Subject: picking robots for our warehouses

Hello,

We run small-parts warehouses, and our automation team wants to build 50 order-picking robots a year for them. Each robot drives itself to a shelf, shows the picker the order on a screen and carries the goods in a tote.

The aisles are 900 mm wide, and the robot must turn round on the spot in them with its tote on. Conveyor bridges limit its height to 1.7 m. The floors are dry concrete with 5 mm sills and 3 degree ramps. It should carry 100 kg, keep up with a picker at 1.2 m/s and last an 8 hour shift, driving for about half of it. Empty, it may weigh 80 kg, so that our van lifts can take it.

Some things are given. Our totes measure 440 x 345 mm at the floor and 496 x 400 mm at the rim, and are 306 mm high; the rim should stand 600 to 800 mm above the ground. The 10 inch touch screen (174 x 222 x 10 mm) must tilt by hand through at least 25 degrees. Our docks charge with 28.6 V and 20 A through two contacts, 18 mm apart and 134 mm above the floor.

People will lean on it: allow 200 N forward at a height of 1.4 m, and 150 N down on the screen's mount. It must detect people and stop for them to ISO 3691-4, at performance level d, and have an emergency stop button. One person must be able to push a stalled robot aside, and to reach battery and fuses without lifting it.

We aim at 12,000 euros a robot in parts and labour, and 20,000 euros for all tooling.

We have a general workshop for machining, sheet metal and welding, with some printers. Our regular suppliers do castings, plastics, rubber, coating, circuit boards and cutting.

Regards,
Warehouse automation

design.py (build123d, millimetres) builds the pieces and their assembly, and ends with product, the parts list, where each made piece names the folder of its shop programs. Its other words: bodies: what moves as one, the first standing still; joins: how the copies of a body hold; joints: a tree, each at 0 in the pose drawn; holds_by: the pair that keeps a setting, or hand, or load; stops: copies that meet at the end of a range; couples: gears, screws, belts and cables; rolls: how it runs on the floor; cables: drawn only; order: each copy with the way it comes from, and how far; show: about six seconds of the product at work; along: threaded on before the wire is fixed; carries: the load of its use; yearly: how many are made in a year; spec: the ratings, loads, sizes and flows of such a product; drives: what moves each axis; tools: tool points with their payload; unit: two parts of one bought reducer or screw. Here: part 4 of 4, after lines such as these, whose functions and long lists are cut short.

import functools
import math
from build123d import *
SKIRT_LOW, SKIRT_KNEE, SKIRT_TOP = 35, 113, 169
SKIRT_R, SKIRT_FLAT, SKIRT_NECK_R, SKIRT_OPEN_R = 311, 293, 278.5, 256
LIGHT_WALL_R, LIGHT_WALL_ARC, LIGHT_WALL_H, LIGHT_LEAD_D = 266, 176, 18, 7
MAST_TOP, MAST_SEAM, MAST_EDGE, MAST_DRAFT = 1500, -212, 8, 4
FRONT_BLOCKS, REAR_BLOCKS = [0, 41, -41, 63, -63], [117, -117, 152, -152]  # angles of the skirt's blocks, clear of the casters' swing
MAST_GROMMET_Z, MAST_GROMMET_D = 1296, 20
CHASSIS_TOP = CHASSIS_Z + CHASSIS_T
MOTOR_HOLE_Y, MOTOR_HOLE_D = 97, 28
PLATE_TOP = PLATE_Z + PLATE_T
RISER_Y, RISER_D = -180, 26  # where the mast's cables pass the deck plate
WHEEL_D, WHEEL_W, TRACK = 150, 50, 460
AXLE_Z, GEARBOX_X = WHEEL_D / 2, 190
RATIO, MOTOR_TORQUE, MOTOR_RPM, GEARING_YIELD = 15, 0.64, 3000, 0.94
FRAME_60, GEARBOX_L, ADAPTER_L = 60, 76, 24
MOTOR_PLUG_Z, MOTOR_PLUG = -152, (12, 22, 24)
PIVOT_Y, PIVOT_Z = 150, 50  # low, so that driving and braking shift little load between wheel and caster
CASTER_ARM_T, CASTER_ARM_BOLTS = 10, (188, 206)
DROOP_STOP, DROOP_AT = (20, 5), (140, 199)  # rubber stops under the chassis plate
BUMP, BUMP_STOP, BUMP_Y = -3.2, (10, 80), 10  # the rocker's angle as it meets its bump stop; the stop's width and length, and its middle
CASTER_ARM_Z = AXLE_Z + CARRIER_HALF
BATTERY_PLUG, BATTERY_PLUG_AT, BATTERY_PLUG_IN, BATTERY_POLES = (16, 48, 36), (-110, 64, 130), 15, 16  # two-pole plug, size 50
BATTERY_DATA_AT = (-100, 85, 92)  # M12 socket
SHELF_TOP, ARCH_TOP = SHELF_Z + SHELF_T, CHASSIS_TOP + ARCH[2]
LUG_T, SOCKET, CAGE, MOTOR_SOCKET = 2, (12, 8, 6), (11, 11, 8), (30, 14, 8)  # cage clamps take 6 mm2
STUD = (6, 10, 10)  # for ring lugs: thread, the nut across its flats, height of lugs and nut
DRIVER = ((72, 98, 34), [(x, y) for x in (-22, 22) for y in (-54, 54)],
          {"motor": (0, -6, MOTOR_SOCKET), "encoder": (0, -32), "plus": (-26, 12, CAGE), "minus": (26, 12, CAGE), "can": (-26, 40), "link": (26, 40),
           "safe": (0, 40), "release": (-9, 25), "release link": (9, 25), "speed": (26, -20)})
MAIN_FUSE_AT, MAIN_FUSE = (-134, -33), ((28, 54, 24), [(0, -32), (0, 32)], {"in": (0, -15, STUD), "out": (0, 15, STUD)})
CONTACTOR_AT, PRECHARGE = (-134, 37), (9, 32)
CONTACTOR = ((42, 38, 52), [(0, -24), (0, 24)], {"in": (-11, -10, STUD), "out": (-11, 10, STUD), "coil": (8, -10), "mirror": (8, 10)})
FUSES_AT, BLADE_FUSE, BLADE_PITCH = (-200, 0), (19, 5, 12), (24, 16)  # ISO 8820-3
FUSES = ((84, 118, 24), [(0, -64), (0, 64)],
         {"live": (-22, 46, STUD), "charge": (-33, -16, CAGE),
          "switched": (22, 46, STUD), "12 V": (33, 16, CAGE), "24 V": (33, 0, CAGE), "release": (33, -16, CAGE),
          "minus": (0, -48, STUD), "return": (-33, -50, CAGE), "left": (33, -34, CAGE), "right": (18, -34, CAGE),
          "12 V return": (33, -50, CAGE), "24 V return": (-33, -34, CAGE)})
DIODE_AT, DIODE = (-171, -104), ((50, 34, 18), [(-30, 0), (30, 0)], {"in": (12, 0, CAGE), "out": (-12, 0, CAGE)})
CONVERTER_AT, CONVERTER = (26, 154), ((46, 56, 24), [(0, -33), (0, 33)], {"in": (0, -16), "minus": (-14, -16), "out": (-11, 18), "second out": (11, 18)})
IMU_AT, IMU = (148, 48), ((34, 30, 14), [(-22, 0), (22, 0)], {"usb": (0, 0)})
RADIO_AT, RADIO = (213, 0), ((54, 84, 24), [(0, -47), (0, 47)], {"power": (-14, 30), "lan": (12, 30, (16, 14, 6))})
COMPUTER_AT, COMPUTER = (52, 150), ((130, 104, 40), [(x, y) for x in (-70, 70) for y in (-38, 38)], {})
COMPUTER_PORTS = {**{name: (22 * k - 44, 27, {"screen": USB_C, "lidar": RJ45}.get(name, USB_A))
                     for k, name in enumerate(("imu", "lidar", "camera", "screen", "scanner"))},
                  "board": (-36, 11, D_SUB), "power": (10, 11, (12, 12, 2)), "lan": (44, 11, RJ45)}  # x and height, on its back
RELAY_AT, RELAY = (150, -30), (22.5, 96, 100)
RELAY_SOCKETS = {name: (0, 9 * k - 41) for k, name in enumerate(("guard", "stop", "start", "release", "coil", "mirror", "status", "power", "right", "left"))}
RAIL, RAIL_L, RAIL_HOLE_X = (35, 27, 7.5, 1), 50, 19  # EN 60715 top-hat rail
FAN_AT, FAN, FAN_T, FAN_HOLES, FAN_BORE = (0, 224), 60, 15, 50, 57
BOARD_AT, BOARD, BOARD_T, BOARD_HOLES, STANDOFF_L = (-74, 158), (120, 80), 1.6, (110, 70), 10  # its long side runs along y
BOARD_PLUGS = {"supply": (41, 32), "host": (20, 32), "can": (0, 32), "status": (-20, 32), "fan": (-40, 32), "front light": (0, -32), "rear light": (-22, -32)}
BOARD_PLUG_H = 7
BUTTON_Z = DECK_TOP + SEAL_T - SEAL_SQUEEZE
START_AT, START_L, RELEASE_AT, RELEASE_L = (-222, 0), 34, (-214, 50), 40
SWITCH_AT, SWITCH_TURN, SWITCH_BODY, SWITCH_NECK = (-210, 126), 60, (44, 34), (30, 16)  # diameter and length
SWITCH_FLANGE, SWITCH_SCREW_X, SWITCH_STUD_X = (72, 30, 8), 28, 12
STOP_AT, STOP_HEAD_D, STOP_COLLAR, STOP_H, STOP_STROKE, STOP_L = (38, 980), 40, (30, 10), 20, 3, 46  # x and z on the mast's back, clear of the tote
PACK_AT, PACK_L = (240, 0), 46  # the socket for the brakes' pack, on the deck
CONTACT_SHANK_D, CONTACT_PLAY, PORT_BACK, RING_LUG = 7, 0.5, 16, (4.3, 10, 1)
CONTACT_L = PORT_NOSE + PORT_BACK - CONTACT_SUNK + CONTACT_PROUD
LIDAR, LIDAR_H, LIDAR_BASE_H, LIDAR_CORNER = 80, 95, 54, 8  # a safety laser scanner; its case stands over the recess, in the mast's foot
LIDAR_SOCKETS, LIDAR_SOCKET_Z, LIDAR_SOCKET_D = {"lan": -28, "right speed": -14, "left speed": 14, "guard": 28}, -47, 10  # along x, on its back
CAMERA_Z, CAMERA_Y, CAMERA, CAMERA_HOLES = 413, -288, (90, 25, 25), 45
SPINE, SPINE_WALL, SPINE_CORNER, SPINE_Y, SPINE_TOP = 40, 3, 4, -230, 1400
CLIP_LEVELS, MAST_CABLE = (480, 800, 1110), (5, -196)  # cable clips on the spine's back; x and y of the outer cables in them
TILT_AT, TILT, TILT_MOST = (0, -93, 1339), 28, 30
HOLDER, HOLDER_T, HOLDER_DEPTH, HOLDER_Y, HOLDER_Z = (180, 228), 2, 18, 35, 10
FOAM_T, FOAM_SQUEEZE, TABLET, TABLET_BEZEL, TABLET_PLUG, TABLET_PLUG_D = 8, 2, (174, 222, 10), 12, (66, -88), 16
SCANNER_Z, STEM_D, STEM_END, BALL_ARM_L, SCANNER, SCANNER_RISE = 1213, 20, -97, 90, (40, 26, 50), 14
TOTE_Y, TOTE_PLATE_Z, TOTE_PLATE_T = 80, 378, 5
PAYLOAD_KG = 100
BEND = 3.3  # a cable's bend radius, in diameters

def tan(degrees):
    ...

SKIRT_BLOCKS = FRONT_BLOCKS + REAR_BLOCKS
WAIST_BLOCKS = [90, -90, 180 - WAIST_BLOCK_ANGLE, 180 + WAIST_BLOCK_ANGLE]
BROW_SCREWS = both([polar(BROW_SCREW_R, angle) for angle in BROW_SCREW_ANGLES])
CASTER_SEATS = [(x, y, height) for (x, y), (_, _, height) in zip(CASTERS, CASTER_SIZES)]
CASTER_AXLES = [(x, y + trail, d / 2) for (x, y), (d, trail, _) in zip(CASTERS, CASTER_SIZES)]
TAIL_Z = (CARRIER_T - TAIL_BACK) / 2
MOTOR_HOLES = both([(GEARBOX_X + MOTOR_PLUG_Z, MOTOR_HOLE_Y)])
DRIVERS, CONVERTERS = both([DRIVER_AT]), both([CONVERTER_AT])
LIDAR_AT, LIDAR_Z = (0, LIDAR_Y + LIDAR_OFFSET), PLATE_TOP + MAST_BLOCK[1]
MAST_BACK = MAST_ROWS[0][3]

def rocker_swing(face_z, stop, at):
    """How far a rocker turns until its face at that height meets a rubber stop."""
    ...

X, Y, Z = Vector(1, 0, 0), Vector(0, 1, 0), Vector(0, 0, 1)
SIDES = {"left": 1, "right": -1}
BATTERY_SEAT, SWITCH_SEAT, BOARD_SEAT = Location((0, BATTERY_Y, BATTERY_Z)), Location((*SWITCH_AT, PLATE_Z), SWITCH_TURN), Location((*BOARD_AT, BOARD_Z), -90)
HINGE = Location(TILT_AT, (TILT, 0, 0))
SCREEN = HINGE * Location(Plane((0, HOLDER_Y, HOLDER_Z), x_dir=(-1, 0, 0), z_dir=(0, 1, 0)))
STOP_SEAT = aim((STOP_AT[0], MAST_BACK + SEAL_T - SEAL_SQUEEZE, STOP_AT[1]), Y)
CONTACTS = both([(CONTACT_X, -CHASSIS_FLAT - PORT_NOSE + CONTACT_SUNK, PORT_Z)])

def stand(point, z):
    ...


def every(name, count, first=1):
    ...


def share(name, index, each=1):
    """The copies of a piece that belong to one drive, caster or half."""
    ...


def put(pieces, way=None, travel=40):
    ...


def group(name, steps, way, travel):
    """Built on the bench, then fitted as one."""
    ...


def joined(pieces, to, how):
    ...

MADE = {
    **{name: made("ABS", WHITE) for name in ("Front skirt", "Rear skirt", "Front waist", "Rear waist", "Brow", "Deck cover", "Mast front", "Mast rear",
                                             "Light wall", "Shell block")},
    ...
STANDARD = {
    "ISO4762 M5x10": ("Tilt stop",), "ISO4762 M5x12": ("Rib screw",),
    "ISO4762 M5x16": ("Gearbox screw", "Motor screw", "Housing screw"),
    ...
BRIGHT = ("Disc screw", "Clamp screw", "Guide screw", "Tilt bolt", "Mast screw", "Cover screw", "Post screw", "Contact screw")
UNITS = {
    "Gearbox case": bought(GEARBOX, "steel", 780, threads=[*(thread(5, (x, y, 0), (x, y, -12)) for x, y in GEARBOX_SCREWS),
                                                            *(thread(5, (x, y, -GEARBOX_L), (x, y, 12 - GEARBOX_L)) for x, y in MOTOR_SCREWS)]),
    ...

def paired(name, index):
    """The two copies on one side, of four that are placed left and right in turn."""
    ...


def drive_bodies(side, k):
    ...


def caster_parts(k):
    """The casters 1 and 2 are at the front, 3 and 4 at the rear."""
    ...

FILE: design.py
def drive_steps(side, k):
    """A rocker is built on the bench, and goes onto the upturned frame by its two dowels."""
    out, mine = X * SIDES[side], lambda name, each=1: share(name, k, each)
    return group(f"{side} drive", [
        put(mine("Drive carrier")), put(mine("Pivot pin"), -out, 70),
        *group(f"{side} gearbox", [put(mine("Gearbox case") + mine("Gearbox input") + mine("Gearbox output")), put(mine("Shaft key"), Z * SIDES[side], 10)],
               -out, 60),
        put(mine("Gearbox screw", 4), out),
        *group(f"{side} motor", [put(mine("Motor stator") + mine("Motor rotor") + mine("Motor brake") + mine("Motor encoder")),
                                 put(mine("Motor key"), Z * SIDES[side])], -out, 40),
        put(mine("Motor screw", 4), -out, 120),
        *group(f"{side} axle", [
            put(mine("Axle")), *(put([inner, outer], out, 60) for inner, outer in zip(mine("Bearing inner ring", 2), mine("Bearing outer ring", 2))),
            put(mine("Bearing housing"), -out, 80), put(mine("Circlip"), out)], out, 60),
        put(mine("Housing screw", 4), out, 80), put(mine("Axle spacer"), out), put(mine("Wheel key"), Z * SIDES[side], 40),
        put(mine("Caster arm"), Z), put(paired("Tail bolt", k), -Z, 80), put(caster_parts(k + 3), -Z, 110), put(mine("Caster screw", 4), -Z, 120),
        *(step for block, bush, dowel, way in zip(paired("Pivot block", k), paired("Pivot bush", k), paired("Pivot dowel", k), (-out, out))
          for step in group(block.lower(), [put(block), put(bush, -way), put(dowel, Z)], way, 80)),
    ], -Z, 170)


def wheel_steps(side, k):
    """A wheel goes on through the open side of its bay, and comes off that way for a new tyre."""
    out = X * SIDES[side]
    return [*group(f"{side} wheel", [put(share("Wheel hub", k)), {**put(share("Tyre", k)), "in_place": "poured"}], out, 100),  # moulded on
            put(share("Axle cap", k), out), put(share("Axle screw", k), out)]


def of_skirt(name, k):
    """The blocks or screws of the front or the rear skirt."""
    return every(name, len(REAR_BLOCKS), len(FRONT_BLOCKS) + 1) if k else every(name, len(FRONT_BLOCKS))


def skirt_steps(k, skirt, way):
    return [*group(skirt.lower(), [put(f"{skirt}-1"), put(of_skirt("Shell block", k), -Z, 100), put(share("Light wall", k), Z), put(share("LED strip", k), Z),
                                   put(share("Diffuser", k), Z)], way, 330),
            put(of_skirt("Skirt screw", k), -Z, 80)]


GLASS = SCREEN.z_axis.direction
RIBS, WEBS = ["Lower rib-1", "Middle rib-1", "Upper rib-1"], ["Left web-1", "Right web-1"]
UPPER_BLOCKS = every("Shell block", len(WAIST_BLOCKS), len(SKIRT_BLOCKS) + 1)
ORDER = [
    put("Chassis plate-1"), put(every("Caster nut", 8) + every("Pivot nut", 8), Z),
    put(every("Frame post", 10), Z), put(every("Post web", 2), Z, 190),
    *(step for k, web in enumerate(WEBS) for step in group(web.lower(), [put(web), put(every("Deck nut", 6)[k::2], -Z)], Z, 190)),
    put(["Left arch-1", "Right arch-1", "Battery tray-1"], Z, 190),
    put(every("Motor grommet", 2), Z), put("Web grommet-1", X), put("Web grommet-2", -X),
    put([*every("Bump stop", 2), *every("Droop stop", 2), "Air filter-1"], -Z),
    *(step for k, side in enumerate(SIDES) for step in drive_steps(side, k)), put(every("Pivot bolt", 8), -Z, 140),
    *(put(caster_parts(k), -Z, 130) for k in (1, 2)), put(every("Caster bolt", 8), -Z, 140),
    put([*every("Servo driver", 2), "Converter-1", "Control supply-1", "Charge diode-1", "Main fuse-1", "Contactor-1", "Fuse block-1", "Inertial sensor-1",
         "Radio-1", "Device rail-1", "Fan-1"], Z, 180), put("Fan guard-1", Z),
    put(every("Gear screw", 24) + every("Rail screw", 2) + every("Fan screw", 4), Z),
    put("Safety relay-1", Z, 180),
    *group("charge port", [put("Charge port-1"), put(every("Charge contact", 2), -Y), put(every("Contact washer", 2), Y), put(every("Ring lug", 2), Y),
                           put(every("Contact screw", 2), Y)], Z, 180),
    put(every("Port screw", 2), Z),
    put(every("Plate spacer", 4), Z), put(every("Rubber mount", 4), Z),
    *group("electronics", [put("Electronics plate-1"), put(every("Unit nut", 4) + every("Board standoff", 4), -Z),
                           put(["Computer-1", "Controller board-1"], Z), put(every("Unit screw", 4) + every("Board screw", 4), Z, 60)], Z, 100),
    put(every("Mount screw", 4), Z, 60),
    *(step for k, side in enumerate(SIDES) for step in wheel_steps(side, k)),
    *skirt_steps(0, "Front skirt", -Y), *skirt_steps(1, "Rear skirt", Y),
    *group("waist", [put("Rear waist-1"), put(UPPER_BLOCKS, Z, 60), put("Left splice-1", -X), put("Right splice-1", X),
                     put("Front waist-1", -Y), put("Brow-1", Z), put(every("Waist insert", 8), Z)], Z, 130),
    *group("deck", [put("Deck plate-1"), put(["Cover standoff-1", "Main switch-1"], -Z),
                    put(every("Switch screw", 2) + every("Deck pad", 10) + ["Riser grommet-1"], Z)], Z, 80),
    put(every("Deck screw", 4) + every("Web screw", 4) + every("Waist screw", 8), Z),
    put(every("Mast block", 2), Z), put(every("Heel screw", 2), Z),
    *group("lidar", [put("Lidar-1"), put("Lidar plate-1", Z), put(every("Lidar screw", 4), Z)], Z, 110),
    *group("spine", [put("Spine-1"), put("Left gusset-1", X), put("Right gusset-1", -X),
                     put(every("Spine bolt", 4), X, 70), put(every("Spine nut", 4), -X),
                     put(["Screen arm-1", "Scanner stem-1", *every("Cable clip", 3)], Y), put(every("Arm screw", 3), -Y, 70)], Z, 100),
    put(every("Gusset screw", 2) + every("Gusset bolt", 2), Z, 70),
    *group("camera", [put(["Camera-1", "Camera glass-1"]), put("Camera bracket-1", Y), put(every("Camera screw", 2), Y)], -Y, 40),
    put(every("Bracket screw", 2), -Y),
    *group("mast front", [put("Mast front-1"), put(RIBS, Y, 120), put(every("Rib insert", 3) + every("Mast insert", 6), Y, 70), put("Camera bezel-1", -Y)],
           -Y, 140),
    put(every("Rib screw", 3), Y, 80),
    *group("mast rear", [put("Mast rear-1"), put("Panel seal-4", Y), put(["Stop switch-1", "Stop mushroom-1"], Y, 60), put("Panel nut-4", -Y, 60)], Y, 140),
    put(every("Mast screw", 6) + ["Mast grommet-1"], Y),
    put("Ball arm-1", Y), put("Scanner-1", Y),
    *group("screen", [put("Screen holder-1"), put(every("Holder nut", 8) + every("Guide nut", 2), GLASS),
                      put("Screen disc-1", -GLASS), put(every("Disc screw", 4) + every("Guide screw", 2), -GLASS),
                      put("Tilt clevis-1", -GLASS), put(every("Clevis screw", 2), -GLASS, 70), put("Screen foam-1", GLASS),
                      put(["Tablet-1", "Tablet glass-1"], GLASS),
                      put("Side clamp-1", -X), put("Side clamp-2", X), put("Foot clamp-1", -HINGE.z_axis.direction, 60),
                      put(every("Clamp washer", 4), -GLASS), put(every("Clamp screw", 4), -GLASS)], GLASS, 80),
    *({"put": share("Friction washer", k), "path": [list(-GLASS * 60), list(X * 120 * side)]} for k, side in enumerate(SIDES.values())),
    put("Tilt bolt-1", -X, 80), put("Disc spring-1", X), put("Tilt nut-1", X),
    put("Tilt stop-1", X), put("Tilt stop-2", -X),
    put("Battery-1", Z, 200), {"put": ["Battery plug-1"], "path": [[0, -BATTERY_PLUG_IN - 5, 0], [0, 0, 100]]},
    *group("hatch", [put("Deck hatch-1"), put(every("Battery foam", 2), -Z)], Z, 60), put(every("Hatch screw", 2) + every("Hatch bolt", 2), Z),
    *group("deck cover", [put("Deck cover-1"), put(every("Panel seal", 3), Z), put("Pack socket-1", Z, 60),
                          put(["Start button-1", "Brake release-1"], Z, 60), put(every("Panel nut", 3), -Z, 60)], Z, 130),
    put(every("Cover screw", 3), Z),
    *group("tote stand", [put("Tote plate-1"), put(every("Tote post", 4), -Z)], Z, 60),
    put(every("Post screw", 4), Z, 100), put("Tote-1", Z, 60),
]


def cable(d, colour, *corners, first="frame", last="frame"):
    """A cable in straight runs between corners, each rounded to over three diameters."""
    points = [Vector(p) for p in corners]
    ways = [(b - a).normalized() for a, b in zip(points, points[1:])]
    through = [[first, list(points[0]), list(ways[0])]]
    for point, before, after in zip(points[1:], ways, ways[1:]):
        cut = BEND * d * tan(before.get_angle(after) / 2)
        through += [["frame", list(point - before * cut), list(before)], ["frame", list(point + after * cut), list(after)]]
    return {"d": d, "finish": f"{colour} rubber", "through": through + [[last, list(points[-1]), list(ways[-1])]]}


def terminals():
    """Where each lead ends, as "unit/terminal", and the way in which it leaves. A ring lug may point any way round its stud."""
    ends = {}
    for name, unit, at, z in (("left driver", DRIVER, DRIVERS[0], CHASSIS_TOP), ("right driver", DRIVER, DRIVERS[1], CHASSIS_TOP),
                              ("12 V", CONVERTER, CONVERTERS[0], CHASSIS_TOP), ("24 V", CONVERTER, CONVERTERS[1], CHASSIS_TOP),
                              ("diode", DIODE, DIODE_AT, CHASSIS_TOP), ("main fuse", MAIN_FUSE, MAIN_FUSE_AT, ARCH_TOP),
                              ("contactor", CONTACTOR, CONTACTOR_AT, ARCH_TOP), ("fuses", FUSES, FUSES_AT, ARCH_TOP), ("imu", IMU, IMU_AT, ARCH_TOP),
                              ("radio", RADIO, RADIO_AT, ARCH_TOP), ("relay", (RELAY, (), RELAY_SOCKETS), RELAY_AT, ARCH_TOP + RAIL[2])):
        for key, (x, y, *kind) in unit[2].items():
            kind = kind[0] if kind else SOCKET
            ends[f"{name}/{key}"] = Vector(at[0] + x, at[1] + y, z + unit[0][2] + kind[2] / (2 if kind == STUD else 1)), None if kind == STUD else Z
    plug, buttons = Vector(BATTERY_PLUG_AT) - Y * BATTERY_PLUG[1], Location((0, 0, BUTTON_Z))
    light = Location((0, 0, SKIRT_TOP + LIGHT_WALL_H / 2))
    for name, seat, way, points in (
            ("computer", stand(COMPUTER_AT, SHELF_TOP), Y, {key: (x, COMPUTER[0][1] / 2 + kind[2], z) for key, (x, z, kind) in COMPUTER_PORTS.items()}),
            ("board", BOARD_SEAT, Z, {key: (x, y, BOARD_T + BOARD_PLUG_H) for key, (x, y) in BOARD_PLUGS.items()}),
            ("battery", BATTERY_SEAT, -Y, {"plus": plug - Z * BATTERY_POLES / 2, "minus": plug + Z * BATTERY_POLES / 2}),
            ("battery", BATTERY_SEAT, -X, {"can": Vector(BATTERY_DATA_AT) - X * SOCKET[2]}),
            ("main switch", SWITCH_SEAT, None, {key: (k * SWITCH_STUD_X, 0, -SWITCH_BODY[1] - STUD[2] / 2) for key, k in (("in", -1), ("out", 1))}),
            ("button", buttons, -Z, {"start": (*START_AT, -START_L)}), ("button", STOP_SEAT, -Y, {"stop": (0, 0, -STOP_L)}),
            ("pack", buttons * stand(PACK_AT, -PACK_L), -Z, {"stop": (0, 0), "in": (-6, 4), "out": (0, 7), "mast": (-6, -5)}),
            ("release", buttons * stand(RELEASE_AT, -RELEASE_L), -Z, {"in": (-5, -3), "out": (0, 6), "stop": (5, -3)}),
            ("port", Location((0, CONTACT_L + RING_LUG[2] + 2, 0)), Y, {"minus": CONTACTS[0], "plus": CONTACTS[1]}),
            ("light", light, Y, {"front": (0, -LIGHT_WALL_R)}), ("light", light, -Y, {"rear": (0, LIGHT_WALL_R)}),
            ("fan", stand(FAN_AT, CHASSIS_TOP), Y, {"lead": (12, FAN / 2, FAN_T / 2)}),
            ("lidar", stand(LIDAR_AT, LIDAR_Z), Y, {key: (x, LIDAR / 2, LIDAR_SOCKET_Z) for key, x in LIDAR_SOCKETS.items()}),
            ("riser", Location((0, RISER_Y, PLATE_TOP)), -Z, {"screen": (-MAST_CABLE[0], -6), "scanner": (MAST_CABLE[0], -6), "camera": (3, 4), "stop": (0, -1)})):
        ends.update({f"{name}/{key}": ((seat * Location(point)).position, way) for key, point in points.items()})
    return ends


# From, to, diameter, the colour of each core that runs by itself, corners. A bare number is a corner that far straight out of its terminal
LEADS = [
    # Battery and drives
    ("battery/plus", "main fuse/in", 6, "red", 97, (-110, -105, 193)),
    ("battery/minus", "fuses/minus", 6, "black", 57, (-170, -65, 267), (-170, -65, 193)),
    ("main fuse/out", "fuses/live", 6, "red", (-152, 8, 193), (-162, 20, 202), (-194, 46, 193)),
    ("fuses/live", "main switch/in", 6, "red", (-216, 81, 193), (-216, 81, 264)),
    ("main switch/out", "fuses/switched", 6, "red", (-178, 100, 264), (-178, 100, 193)),
    ("main switch/out", "contactor/in", 6, "red", (-204, 55, 264), (-204, 55, 221)),
    ("contactor/out", "right driver/plus", 5, "red", (-169, 70, 221), (-149, 98, 199), 30),
    ("contactor/out", "left driver/plus", 5, "red", (-175, 47, 221), (-175, 61, 192), 23),
    ("fuses/right", "right driver/minus", 5, "black", 37, (-136, 56, 233), (-136, 72, 217), 48),
    ("fuses/left", "left driver/minus", 5, "black", 24, (-109, 29, 220), (-109, 80, 191), (39, 80, 191), 22),
    # Charge
    ("port/plus", "diode/in", 4, "red", 94, (-92, -143, 241), 88),
    ("diode/out", "fuses/charge", 4, "red", 60, 17),
    ("port/minus", "fuses/return", 4, "black", 101, (-67, -153, 242), 46),
    # 12 V and 24 V
    ("fuses/12 V", "12 V/in", 4, "red", 17, (-173, 38, 213), (-137, 82, 179), 22),
    ("fuses/24 V", "24 V/in", 4, "red", 17, (-159, 63, 213), (-159, 63, 174), 17),
    ("fuses/12 V return", "12 V/minus", 4, "black", 23, (-112, 26, 227), (-103, 75, 203), (-41, 96, 204), 32),
    ("fuses/24 V return", "24 V/minus", 4, "black", 24, (-110, -11, 209), (-107, 96, 183), 37),
    ("12 V/out", "computer/power", 4, "yellow", 20, (15, 258, 177), 54),
    ("12 V/second out", "radio/power", 3, "yellow", 54, 17),
    ("24 V/out", "board/supply", 4, "brown", 40, (-37, 77, 197), (-37, 77, 258), 17),
    ("24 V/second out", "relay/power", 3, "brown", 59, (120, 81, 216), (120, 30, 291), 14),
    # Stop circuit
    ("relay/stop", "pack/stop", 4, "grey", 33, (240, -62, 310), (240, -62, 227), 45),
    ("pack/mast", "riser/stop", 4, "grey", 20, (146, -128, 248), 60),
    ("relay/start", "button/start", 3, "grey", 22, (171, -53, 300), (171, 85, 300), (-222, 85, 300), (-222, 85, 209), 75),
    ("relay/release", "release/stop", 3, "grey", 32, (180, -44, 310), (180, 83, 310), (180, 83, 228), (-209, 83, 228), 49),
    ("relay/coil", "contactor/coil", 3, "grey", 21, (150, 76, 299), (-126, 76, 299), 77),
    ("relay/mirror", "contactor/mirror", 3, "grey", 14, (105, 48, 291), (105, 80, 259), (-126, 80, 259), 37),
    ("relay/status", "board/status", 3, "grey", 17, (105, 74, 295), 54),
    ("lidar/guard", "relay/guard", 4, "grey", 62, (28, -139, 236), (150, -139, 243), (150, -100, 292), 14),
    ("lidar/left speed", "left driver/speed", 4, "green", 69, (14, -132, 234), (124, -132, 240), (124, -60, 200), 33),
    ("lidar/right speed", "right driver/speed", 4, "green", 73, (-60, -128, 247), (-124, -128, 247), (-140, 60, 245), (-142, 132, 236), (-148, 140, 180), 14),
    ("relay/left", "left driver/safe", 4, "grey", 17, (150, 91, 294), (150, 91, 219), 52),
    ("relay/right", "right driver/safe", 4, "grey", 17, (109, 76, 294), (52, 76, 219), 52),
    # Brake release
    ("fuses/release", "pack/in", 3, "red", 78, (-167, 82, 276), (200, 79, 282), (234, 79, 212), 60),
    ("pack/out", "release/in", 3, "red", 50, (240, 90, 221), (190, 92, 292), (-180, 87, 286), (-219, 75, 228), 50),
    ("release/out", "right driver/release", 3, "red", 87, (-214, 92, 190), (-214, 92, 212), (-101, 92, 212), 45),
    ("right driver/release link", "left driver/release", 3, "red", 14, 14),
    # Data
    ("board/can", "left driver/link", 4, "purple", 27, (135, 158, 268), (135, 158, 184), 17),
    ("left driver/can", "right driver/link", 4, "purple", 17, 17),
    ("right driver/can", "battery/can", 4, "purple", 27, (-151, 95, 194), 45),
    ("board/host", "computer/board", 4, "black", 17, (4, 258, 258), 54),
    ("radio/lan", "computer/lan", 4, "blue", 54, (124, 121, 248), (124, 258, 248), 54),
    ("imu/usb", "computer/imu", 3, "black", 35, (8, 255, 219), 51),
    ("lidar/lan", "computer/lidar", 4, "blue", 61, (-119, -140, 236), (-119, 221, 236), (10, 260, 236), 56),
    ("computer/camera", "riser/camera", 4, "black", 56, (124, 260, 253), (124, -133, 253), (68, -133, 253), 55),
    ("computer/screen", "riser/screen", 4, "black", 54, (92, 258, 243), (124, 228, 243), (124, -128, 243), (70, -128, 243), 65),
    ("computer/scanner", "riser/scanner", 4, "black", 47, (106, 263, 243), (129, 263, 243), (129, -138, 243), (55, -138, 261), 47),
    # Fan and light band
    ("board/fan", "fan/lead", 3, "black", 14, (-42, 240, 254), (-42, 240, 189), 15),
    ("board/front light", "light/front", 2.5, "red white", 12, (-131, 104, 252), (-131, -134, 252), (-57, -134, 252), 66),
    ("board/rear light", "light/rear", 2.5, "red white", 12, (-48, 231, 252), 10),
]


def harness():
    ends, (apart, riser), cables = terminals(), MAST_CABLE, []
    stop = ends["button/stop"][0]
    tablet, scanner_y = (SCREEN * Location((*TABLET_PLUG, HOLDER_T + FOAM_T - FOAM_SQUEEZE))).position, STEM_END + BALL_ARM_L + SCANNER[1] / 2
    up_the_mast = lambda side: [(apart * side, ends["riser/screen"][0].Y, LIDAR_Z), (apart * side, riser, CAMERA_Z - 35),
                                (apart * side, riser, SCANNER_Z - 85), (15 * side, riser, SCANNER_Z - 30), (15 * side, riser, SCANNER_Z + 20),
                                (4 * side, riser - 6, MAST_GROMMET_Z - 30), (4 * side, riser - 6, MAST_GROMMET_Z), (4 * side, MAST_BACK + 35, MAST_GROMMET_Z)]
    onward = {"riser/camera": [ends["riser/camera"][0] + Z * 27, (16, riser + 2, CAMERA_Z - 35), (36, riser - 2, CAMERA_Z), (36, CAMERA_Y + CAMERA[2], CAMERA_Z)],
              "riser/screen": [*up_the_mast(-1), tablet - GLASS * 100, tablet],
              "riser/stop": [(0, ends["riser/stop"][0].Y, LIDAR_Z), (0, riser, CAMERA_Z - 35), (0, riser, stop.Z - 110), (0, riser - 8, stop.Z - 80),
                             (0, riser - 8, stop.Z - 40), (stop.X, riser - 8, stop.Z - 40), (stop.X, stop.Y - 20, stop.Z - 40), stop - Y * 20, stop],
              "riser/scanner": [*up_the_mast(1), (-24, -110, SCANNER_Z), (-42, -30, SCANNER_Z), (-42, scanner_y, SCANNER_Z), (-SCANNER[0] / 2, scanner_y, SCANNER_Z)]}
    corner = lambda end, given: given if isinstance(given, tuple) else ends[end][0] + ends[end][1] * given
    for start, end, d, colours, first, *middle, last in LEADS:
        points, cores = [ends[start][0], corner(start, first), *middle, corner(end, last), *onward.get(end, [ends[end][0]])], colours.split()
        for k, colour in enumerate(cores):
            aside = (X + Y + Z) * (2 * k + 1 - len(cores))
            cables.append(cable(d, colour, *(Vector(p) + aside for p in points), last="screen" if end == "riser/screen" else "frame"))
    for side, way in SIDES.items():
        for name, d, colour, aside, top, turns in (("motor", 10, "orange", 4, 204, []), ("encoder", 5, "green", -6, 186, [56])):
            x, socket = way * (MOTOR_HOLES[0][0] + aside), ends[f"{side} driver/{name}"][0]
            cables.append(cable(d, colour, (x, FRAME_60 / 2 + MOTOR_PLUG[0], AXLE_Z), (x, MOTOR_HOLE_Y, AXLE_Z), (x, MOTOR_HOLE_Y, top),
                                *((way * turn, socket.Y, top) for turn in turns), (socket.X, socket.Y, top), socket, first=f"{side} carrier"))
    return cables


DROOP = rocker_swing(CASTER_ARM_Z + CASTER_ARM_T, DROOP_STOP, DROOP_AT)
WHEEL_TORQUE = MOTOR_TORQUE * RATIO * GEARING_YIELD
product = {
    "name": "Order-picking robot with front mast",
    "yearly": 50,
    "pieces": {**{name: {"folder": name.lower().replace(" ", "_"), **piece} for name, piece in MADE.items()},
               **{name: {"bought": standard, **({"finish": "zinc steel"} if name in BRIGHT else {})} for standard, names in STANDARD.items() for name in names},
               **UNITS},

    "bodies": {
        "frame": ["Chassis plate-1"],
        **{name: pieces for k, side in enumerate(SIDES) for name, pieces in drive_bodies(side, k).items()},
        **{f"caster {part} {k}": [copy] for k in (1, 2, 3, 4) for part, copy in zip(("fork", "wheel"), caster_parts(k)[1:])},
        "screen": ["Screen holder-1", "Tilt clevis-1", "Tilt bolt-1", "Disc spring-1", "Tilt nut-1", "Screen disc-1", "Screen foam-1", "Tablet-1",
                   "Tablet glass-1", "Foot clamp-1",
                   *(copy for name, count in (("Friction washer", 2), ("Clevis screw", 2), ("Holder nut", 8), ("Disc screw", 4), ("Side clamp", 2),
                                              ("Clamp washer", 4), ("Clamp screw", 4), ("Guide nut", 2), ("Guide screw", 2)) for copy in every(name, count))],
        "stop button": ["Stop mushroom-1"],
    },
    "joins": [
        *joined([*every("Frame post", 10), *every("Post web", 2), *WEBS, "Left arch-1", "Right arch-1", "Battery tray-1"], "Chassis plate-1", "weld"),  # MAG
        *joined(every("Tote post", 4), "Tote plate-1", "weld"),  # TIG, in a jig with the hatch's pockets
        *joined(every("Caster nut", 8) + every("Pivot nut", 8), "Chassis plate-1", "press"),
        *joined(every("Bump stop", 2) + every("Droop stop", 2), "Chassis plate-1", "glue"), ["Air filter-1", "Chassis plate-1", "magnet"],
        *(join for k in (1, 2, 3, 4) for join in joined([f"Pivot bush-{k}", f"Pivot dowel-{k}"], f"Pivot block-{k}", "press")),
        *joined(every("Battery foam", 2), "Deck hatch-1", "glue"),
        ["Battery plug-1", "Battery-1", "snap"],
        *(join for k in (0, 1) for join in (
            *joined(paired("Frame post", k), f"Post web-{k + 1}", "weld"), *joined(every("Deck nut", 6)[k::2], WEBS[k], "press"),
            *joined(share("Web grommet", k), WEBS[k], "snap"), *joined(share("Pivot pin", k), f"Drive carrier-{k + 1}", "press"),
            *joined(share("Bearing inner ring", k, 2), f"Axle-{k + 1}", "press"),
            *joined(share("Circlip", k), f"Bearing housing-{k + 1}", "snap"), *joined(share("Tyre", k), f"Wheel hub-{k + 1}", "overmould"),
            *joined(of_skirt("Shell block", k) + share("Light wall", k) + share("Diffuser", k), ("Front skirt-1", "Rear skirt-1")[k], "glue"),
            *joined(share("LED strip", k), f"Light wall-{k + 1}", "glue"))),
        ["Safety relay-1", "Device rail-1", "snap"], ["Mast grommet-1", "Mast rear-1", "snap"], ["Riser grommet-1", "Deck plate-1", "snap"],
        *joined(every("Motor grommet", 2), "Chassis plate-1", "snap"), *joined(every("Cable clip", 3), "Spine-1", "glue"),
        *joined(every("Unit nut", 4) + every("Board standoff", 4), "Electronics plate-1", "press"),
        *joined(UPPER_BLOCKS + ["Front waist-1"], "Rear waist-1", "glue"), ["Front waist-1", "Brow-1", "glue"],
        *(join for waist in ("Front waist-1", "Rear waist-1") for join in joined(["Left splice-1", "Right splice-1"], waist, "glue")),
        # The knurled inserts are melted in, and the clinch nuts and standoffs are locked by the sheet that flows into their groove
        *([f"Waist insert-{k}", host, "press"] for k, host in enumerate(UPPER_BLOCKS + ["Brow-1"] * len(BROW_SCREWS), 1)),
        ["Cover standoff-1", "Deck plate-1", "press"], *joined(every("Deck pad", 10), "Deck plate-1", "glue"),
        *joined(RIBS + ["Camera bezel-1"], "Mast front-1", "glue"),
        *(join for k, rib in enumerate(RIBS) for join in joined(share("Rib insert", k) + share("Mast insert", k, 2), rib, "press")),
        *joined(every("Holder nut", 8) + every("Guide nut", 2), "Screen holder-1", "press"),
        ["Screen foam-1", "Screen holder-1", "glue"],
        ["Tote-1", "Tote plate-1", "rests"],
    ],
    "joints": [
        *(joint for side, way in SIDES.items() for joint in (
            {"name": f"{side} suspension", "type": "hinge", "on": "frame", "moves": f"{side} carrier", "at": [way * (GEARBOX_X + TAIL_Z), PIVOT_Y, PIVOT_Z],
             "axis": [1, 0, 0], "range": [BUMP, DROOP]},
            {"name": f"{side} wheel", "type": "hinge", "on": f"{side} carrier", "moves": f"{side} wheel", "at": [way * TRACK / 2, 0, AXLE_Z],
             "axis": [1, 0, 0]},
            {"name": f"{side} rotor", "type": "hinge", "on": f"{side} carrier", "moves": f"{side} rotor", "at": [way * (GEARBOX_X - GEARBOX_L), 0, AXLE_Z],
             "axis": [1, 0, 0]})),
        *(joint for k, ((x, y, z), axle, body) in enumerate(zip(CASTER_SEATS, CASTER_AXLES, ("frame", "frame", "left carrier", "right carrier")), 1) for joint in (
            {"name": f"caster swivel {k}", "type": "hinge", "on": body, "moves": f"caster fork {k}", "at": [x, y, z - 12], "axis": [0, 0, 1]},
            {"name": f"caster roll {k}", "type": "hinge", "on": f"caster fork {k}", "moves": f"caster wheel {k}", "at": list(axle), "axis": [1, 0, 0]})),
        {"name": "screen tilt", "type": "hinge", "on": "frame", "moves": "screen", "at": list(TILT_AT), "axis": [1, 0, 0], "range": [-TILT, TILT_MOST - TILT],
         "holds_by": ["Friction washer-1", "Screen arm-1"]},
        {"name": "stop button", "type": "slide", "on": "frame", "moves": "stop button", "at": [STOP_AT[0], MAST_BACK, STOP_AT[1]], "axis": [0, -1, 0],
         "range": [0, STOP_STROKE], "holds_by": ["Stop mushroom-1", "Stop switch-1"]},
    ],
    "stops": [
        *({"joint": f"{side} suspension", "at": at, "between": [f"{piece}-{k}", f"{stop}-{k}"]} for k, side in enumerate(SIDES, 1)
          for at, piece, stop in ((BUMP, "Drive carrier", "Bump stop"), (DROOP, "Caster arm", "Droop stop"))),
        *({"joint": "screen tilt", "at": at, "between": ["Tilt clevis-1", "Tilt stop-1"]} for at in (-TILT, TILT_MOST - TILT)),
        {"joint": "stop button", "at": STOP_STROKE, "between": ["Stop mushroom-1", "Stop switch-1"]},
    ],
    "couples": [{"follows": f"{side} rotor", "drive": f"{side} wheel", "ratio": RATIO, "between": [f"Gearbox input-{k}", f"Gearbox output-{k}"], "unit": True}
                for k, side in enumerate(SIDES, 1)],
    "drives": [{"joint": f"{side} wheel", "by": [f"Motor stator-{k}", f"Motor rotor-{k}"], "rated": round(WHEEL_TORQUE), "peak": round(3 * WHEEL_TORQUE),
                "speed": MOTOR_RPM * 6 / RATIO, "brake": True}
               for k, side in enumerate(SIDES, 1)],
    "rolls": {"along": [0, -1, 0], "wheels": [*([f"{side} wheel", f"Tyre-{k}"] for k, side in enumerate(SIDES, 1)),
                                              *([f"caster roll {k}", caster_parts(k)[-1]] for k in (1, 2, 3, 4))]},
    "tools": [{"on": "Tote plate-1", "at": [0, TOTE_Y, TOTE_PLATE_Z + TOTE_PLATE_T], "payload_kg": PAYLOAD_KG}],
    "carries": [{"on": ["Tote plate-1"], "newtons": PAYLOAD_KG * 10}],
    # Supply and stop circuit
    # 25.6 V, 60 A: battery > plug > main fuse (MIDI, 60 A) > the fuse block's live bank, and > main switch > its switched bank and the contactor.
    #   The fuse block's minus bus takes the return. Single 10 mm2 cores with ring lugs on M6 studs.
    # Charge, 28.6 V, 20 A: the port's plus contact > diode, which keeps it dead off the dock > live bank (25 A); minus contact > minus bus. Single 4 mm2 cores.
    #   So it charges when switched off, and the dock feeds nothing behind the main switch. The battery's BMS ends the charge.
    # Drives, 25.6 V, 20 A rated, 60 A peak: contactor > each servo driver (10 A, 30 A peak) > minus bus, by single 6 mm2 cores. The resistor across the
    #   contactor keeps the drivers' capacitors charged. Each driver > its motor's phases and brake (orange, 4 x 1.5 + 2 x 0.5 mm2), and < its encoder (green).
    # Converters, 25.6 V, 5 A each: switched bank (red) > the converter and the control supply > minus bus (black), by single 2.5 mm2 cores.
    #   Neither is isolated, so all units share the battery's minus. Behind them, the cables carry both poles.
    # 12 V, 6 A: converter > radio and computer, which reads radio and lidar by Ethernet (blue). Its USB-A outlets (5 V, 0.9 A) feed and
    # read camera (0.6 A, the most), inertial sensor and scanner. Its USB-C outlet (5 V, 3 A) gives the screen its 1.4 A and, by DisplayPort, its picture.
    # 24 V, 3 A, regulated: control supply > safety relay > lidar (0.25 A),
    #   and > controller board > both LED strips (0.3 A each; plus red, the three colours' returns white), fan and buzzer.
    #   From the board, RS-232 to the computer; CAN (purple) to both drivers and to the battery, for its charge and temperature.
    # Stop, 24 V, 1 A: the stop button's two channels and the start button > relay. Two of its contacts > both torque-off channels of each driver, which
    #   then closes its brake; the third > the contactor's coil. The mirror contact lies in the relay's feedback loop, so a welded contactor bars the reset.
    #   The same cables bring the drivers their logic supply, past the relay's contacts: encoders and CAN run on through a stop.
    # Protective stop, category 3, PL d: the lidar's two OSSD outputs > the safety relay's second input > torque off, brakes and contactor as above.
    #   Neither the controller board nor the computer lies in this path. Each wheel's encoder, looped through its driver (green) > the lidar, which picks
    #   its field by the faster wheel: 0.4 m ahead of the skirt up to 0.3 m/s, 1 m up to 0.8, 1.4 m up to 1 and 2 m up to 1.25. Its outputs go off
    #   with something in the field, over 1.25 m/s, in reverse over 0.3 m/s, when the wheels differ by over 0.5 m/s, and on a fault of its own.
    #   The safety relay shuts again by itself 2 s after both outputs are back. The scan plane, 260 over the floor, meets legs, but not a person lying flat.
    # Brake release, 25.6 V, 1 A: switched bank (3 A) > the pack socket's break contact > the stop button's third contact > release button > each driver's release input, which feeds its brake
    #   past the electronics. The brakes close when the finger lets go, the stop button is struck or the main switch is opened.
    #   The release button's two NC contacts lie in the stop channels, so the robot can't drive with its brakes released.
    #   With a flat battery, a 24 V pack limited to 2 A is plugged into the socket. The break contact then parts the release from the switched bank,
    #   so the pack feeds the brakes alone, and the main switch doesn't cut it off. Its minus returns by a fifth core in the relay's lead.
    #   The stop button's cable, 6 x 0.14 mm2, comes down the mast and is spliced behind the socket to the leads of relay and release.
    "cables": harness(),
    "order": ORDER,
    "show": [
        {"light": True, "seconds": 0.4},
        {"move": {"roll": 900}, "seconds": 2},
        {"move": {"screen tilt": -20}, "seconds": 0.8},
        {"move": {"screen tilt": 0, **{f"caster swivel {k}": 180 for k in (1, 2, 3, 4)}}, "seconds": 0.8},
        {"move": {"roll": 0}, "seconds": 2},
    ],
    # 90 % of the battery's 1150 Wh last 8.8 h at 94 W standing and 47 W more while it drives, loaded at 1 m/s, for half of the time.
    "spec": {"size": [2 * SKIRT_FLAT, None, MAST_TOP], "grams": 63000, "volts": 25.6, "run_hours": 8,
             "loads": [{"on": "Spine-1", "newtons": 200, "way": [0, -1, 0], "at": [0, SPINE_Y, SPINE_TOP]},  # about what tips the loaded robot
                       {"on": "Screen arm-1", "newtons": 150, "way": [0, 0, -1], "at": list(TILT_AT)},
                       *({"joint": f"{side} wheel", "newton_metres": round(3 * WHEEL_TORQUE)} for side in SIDES)]},
}
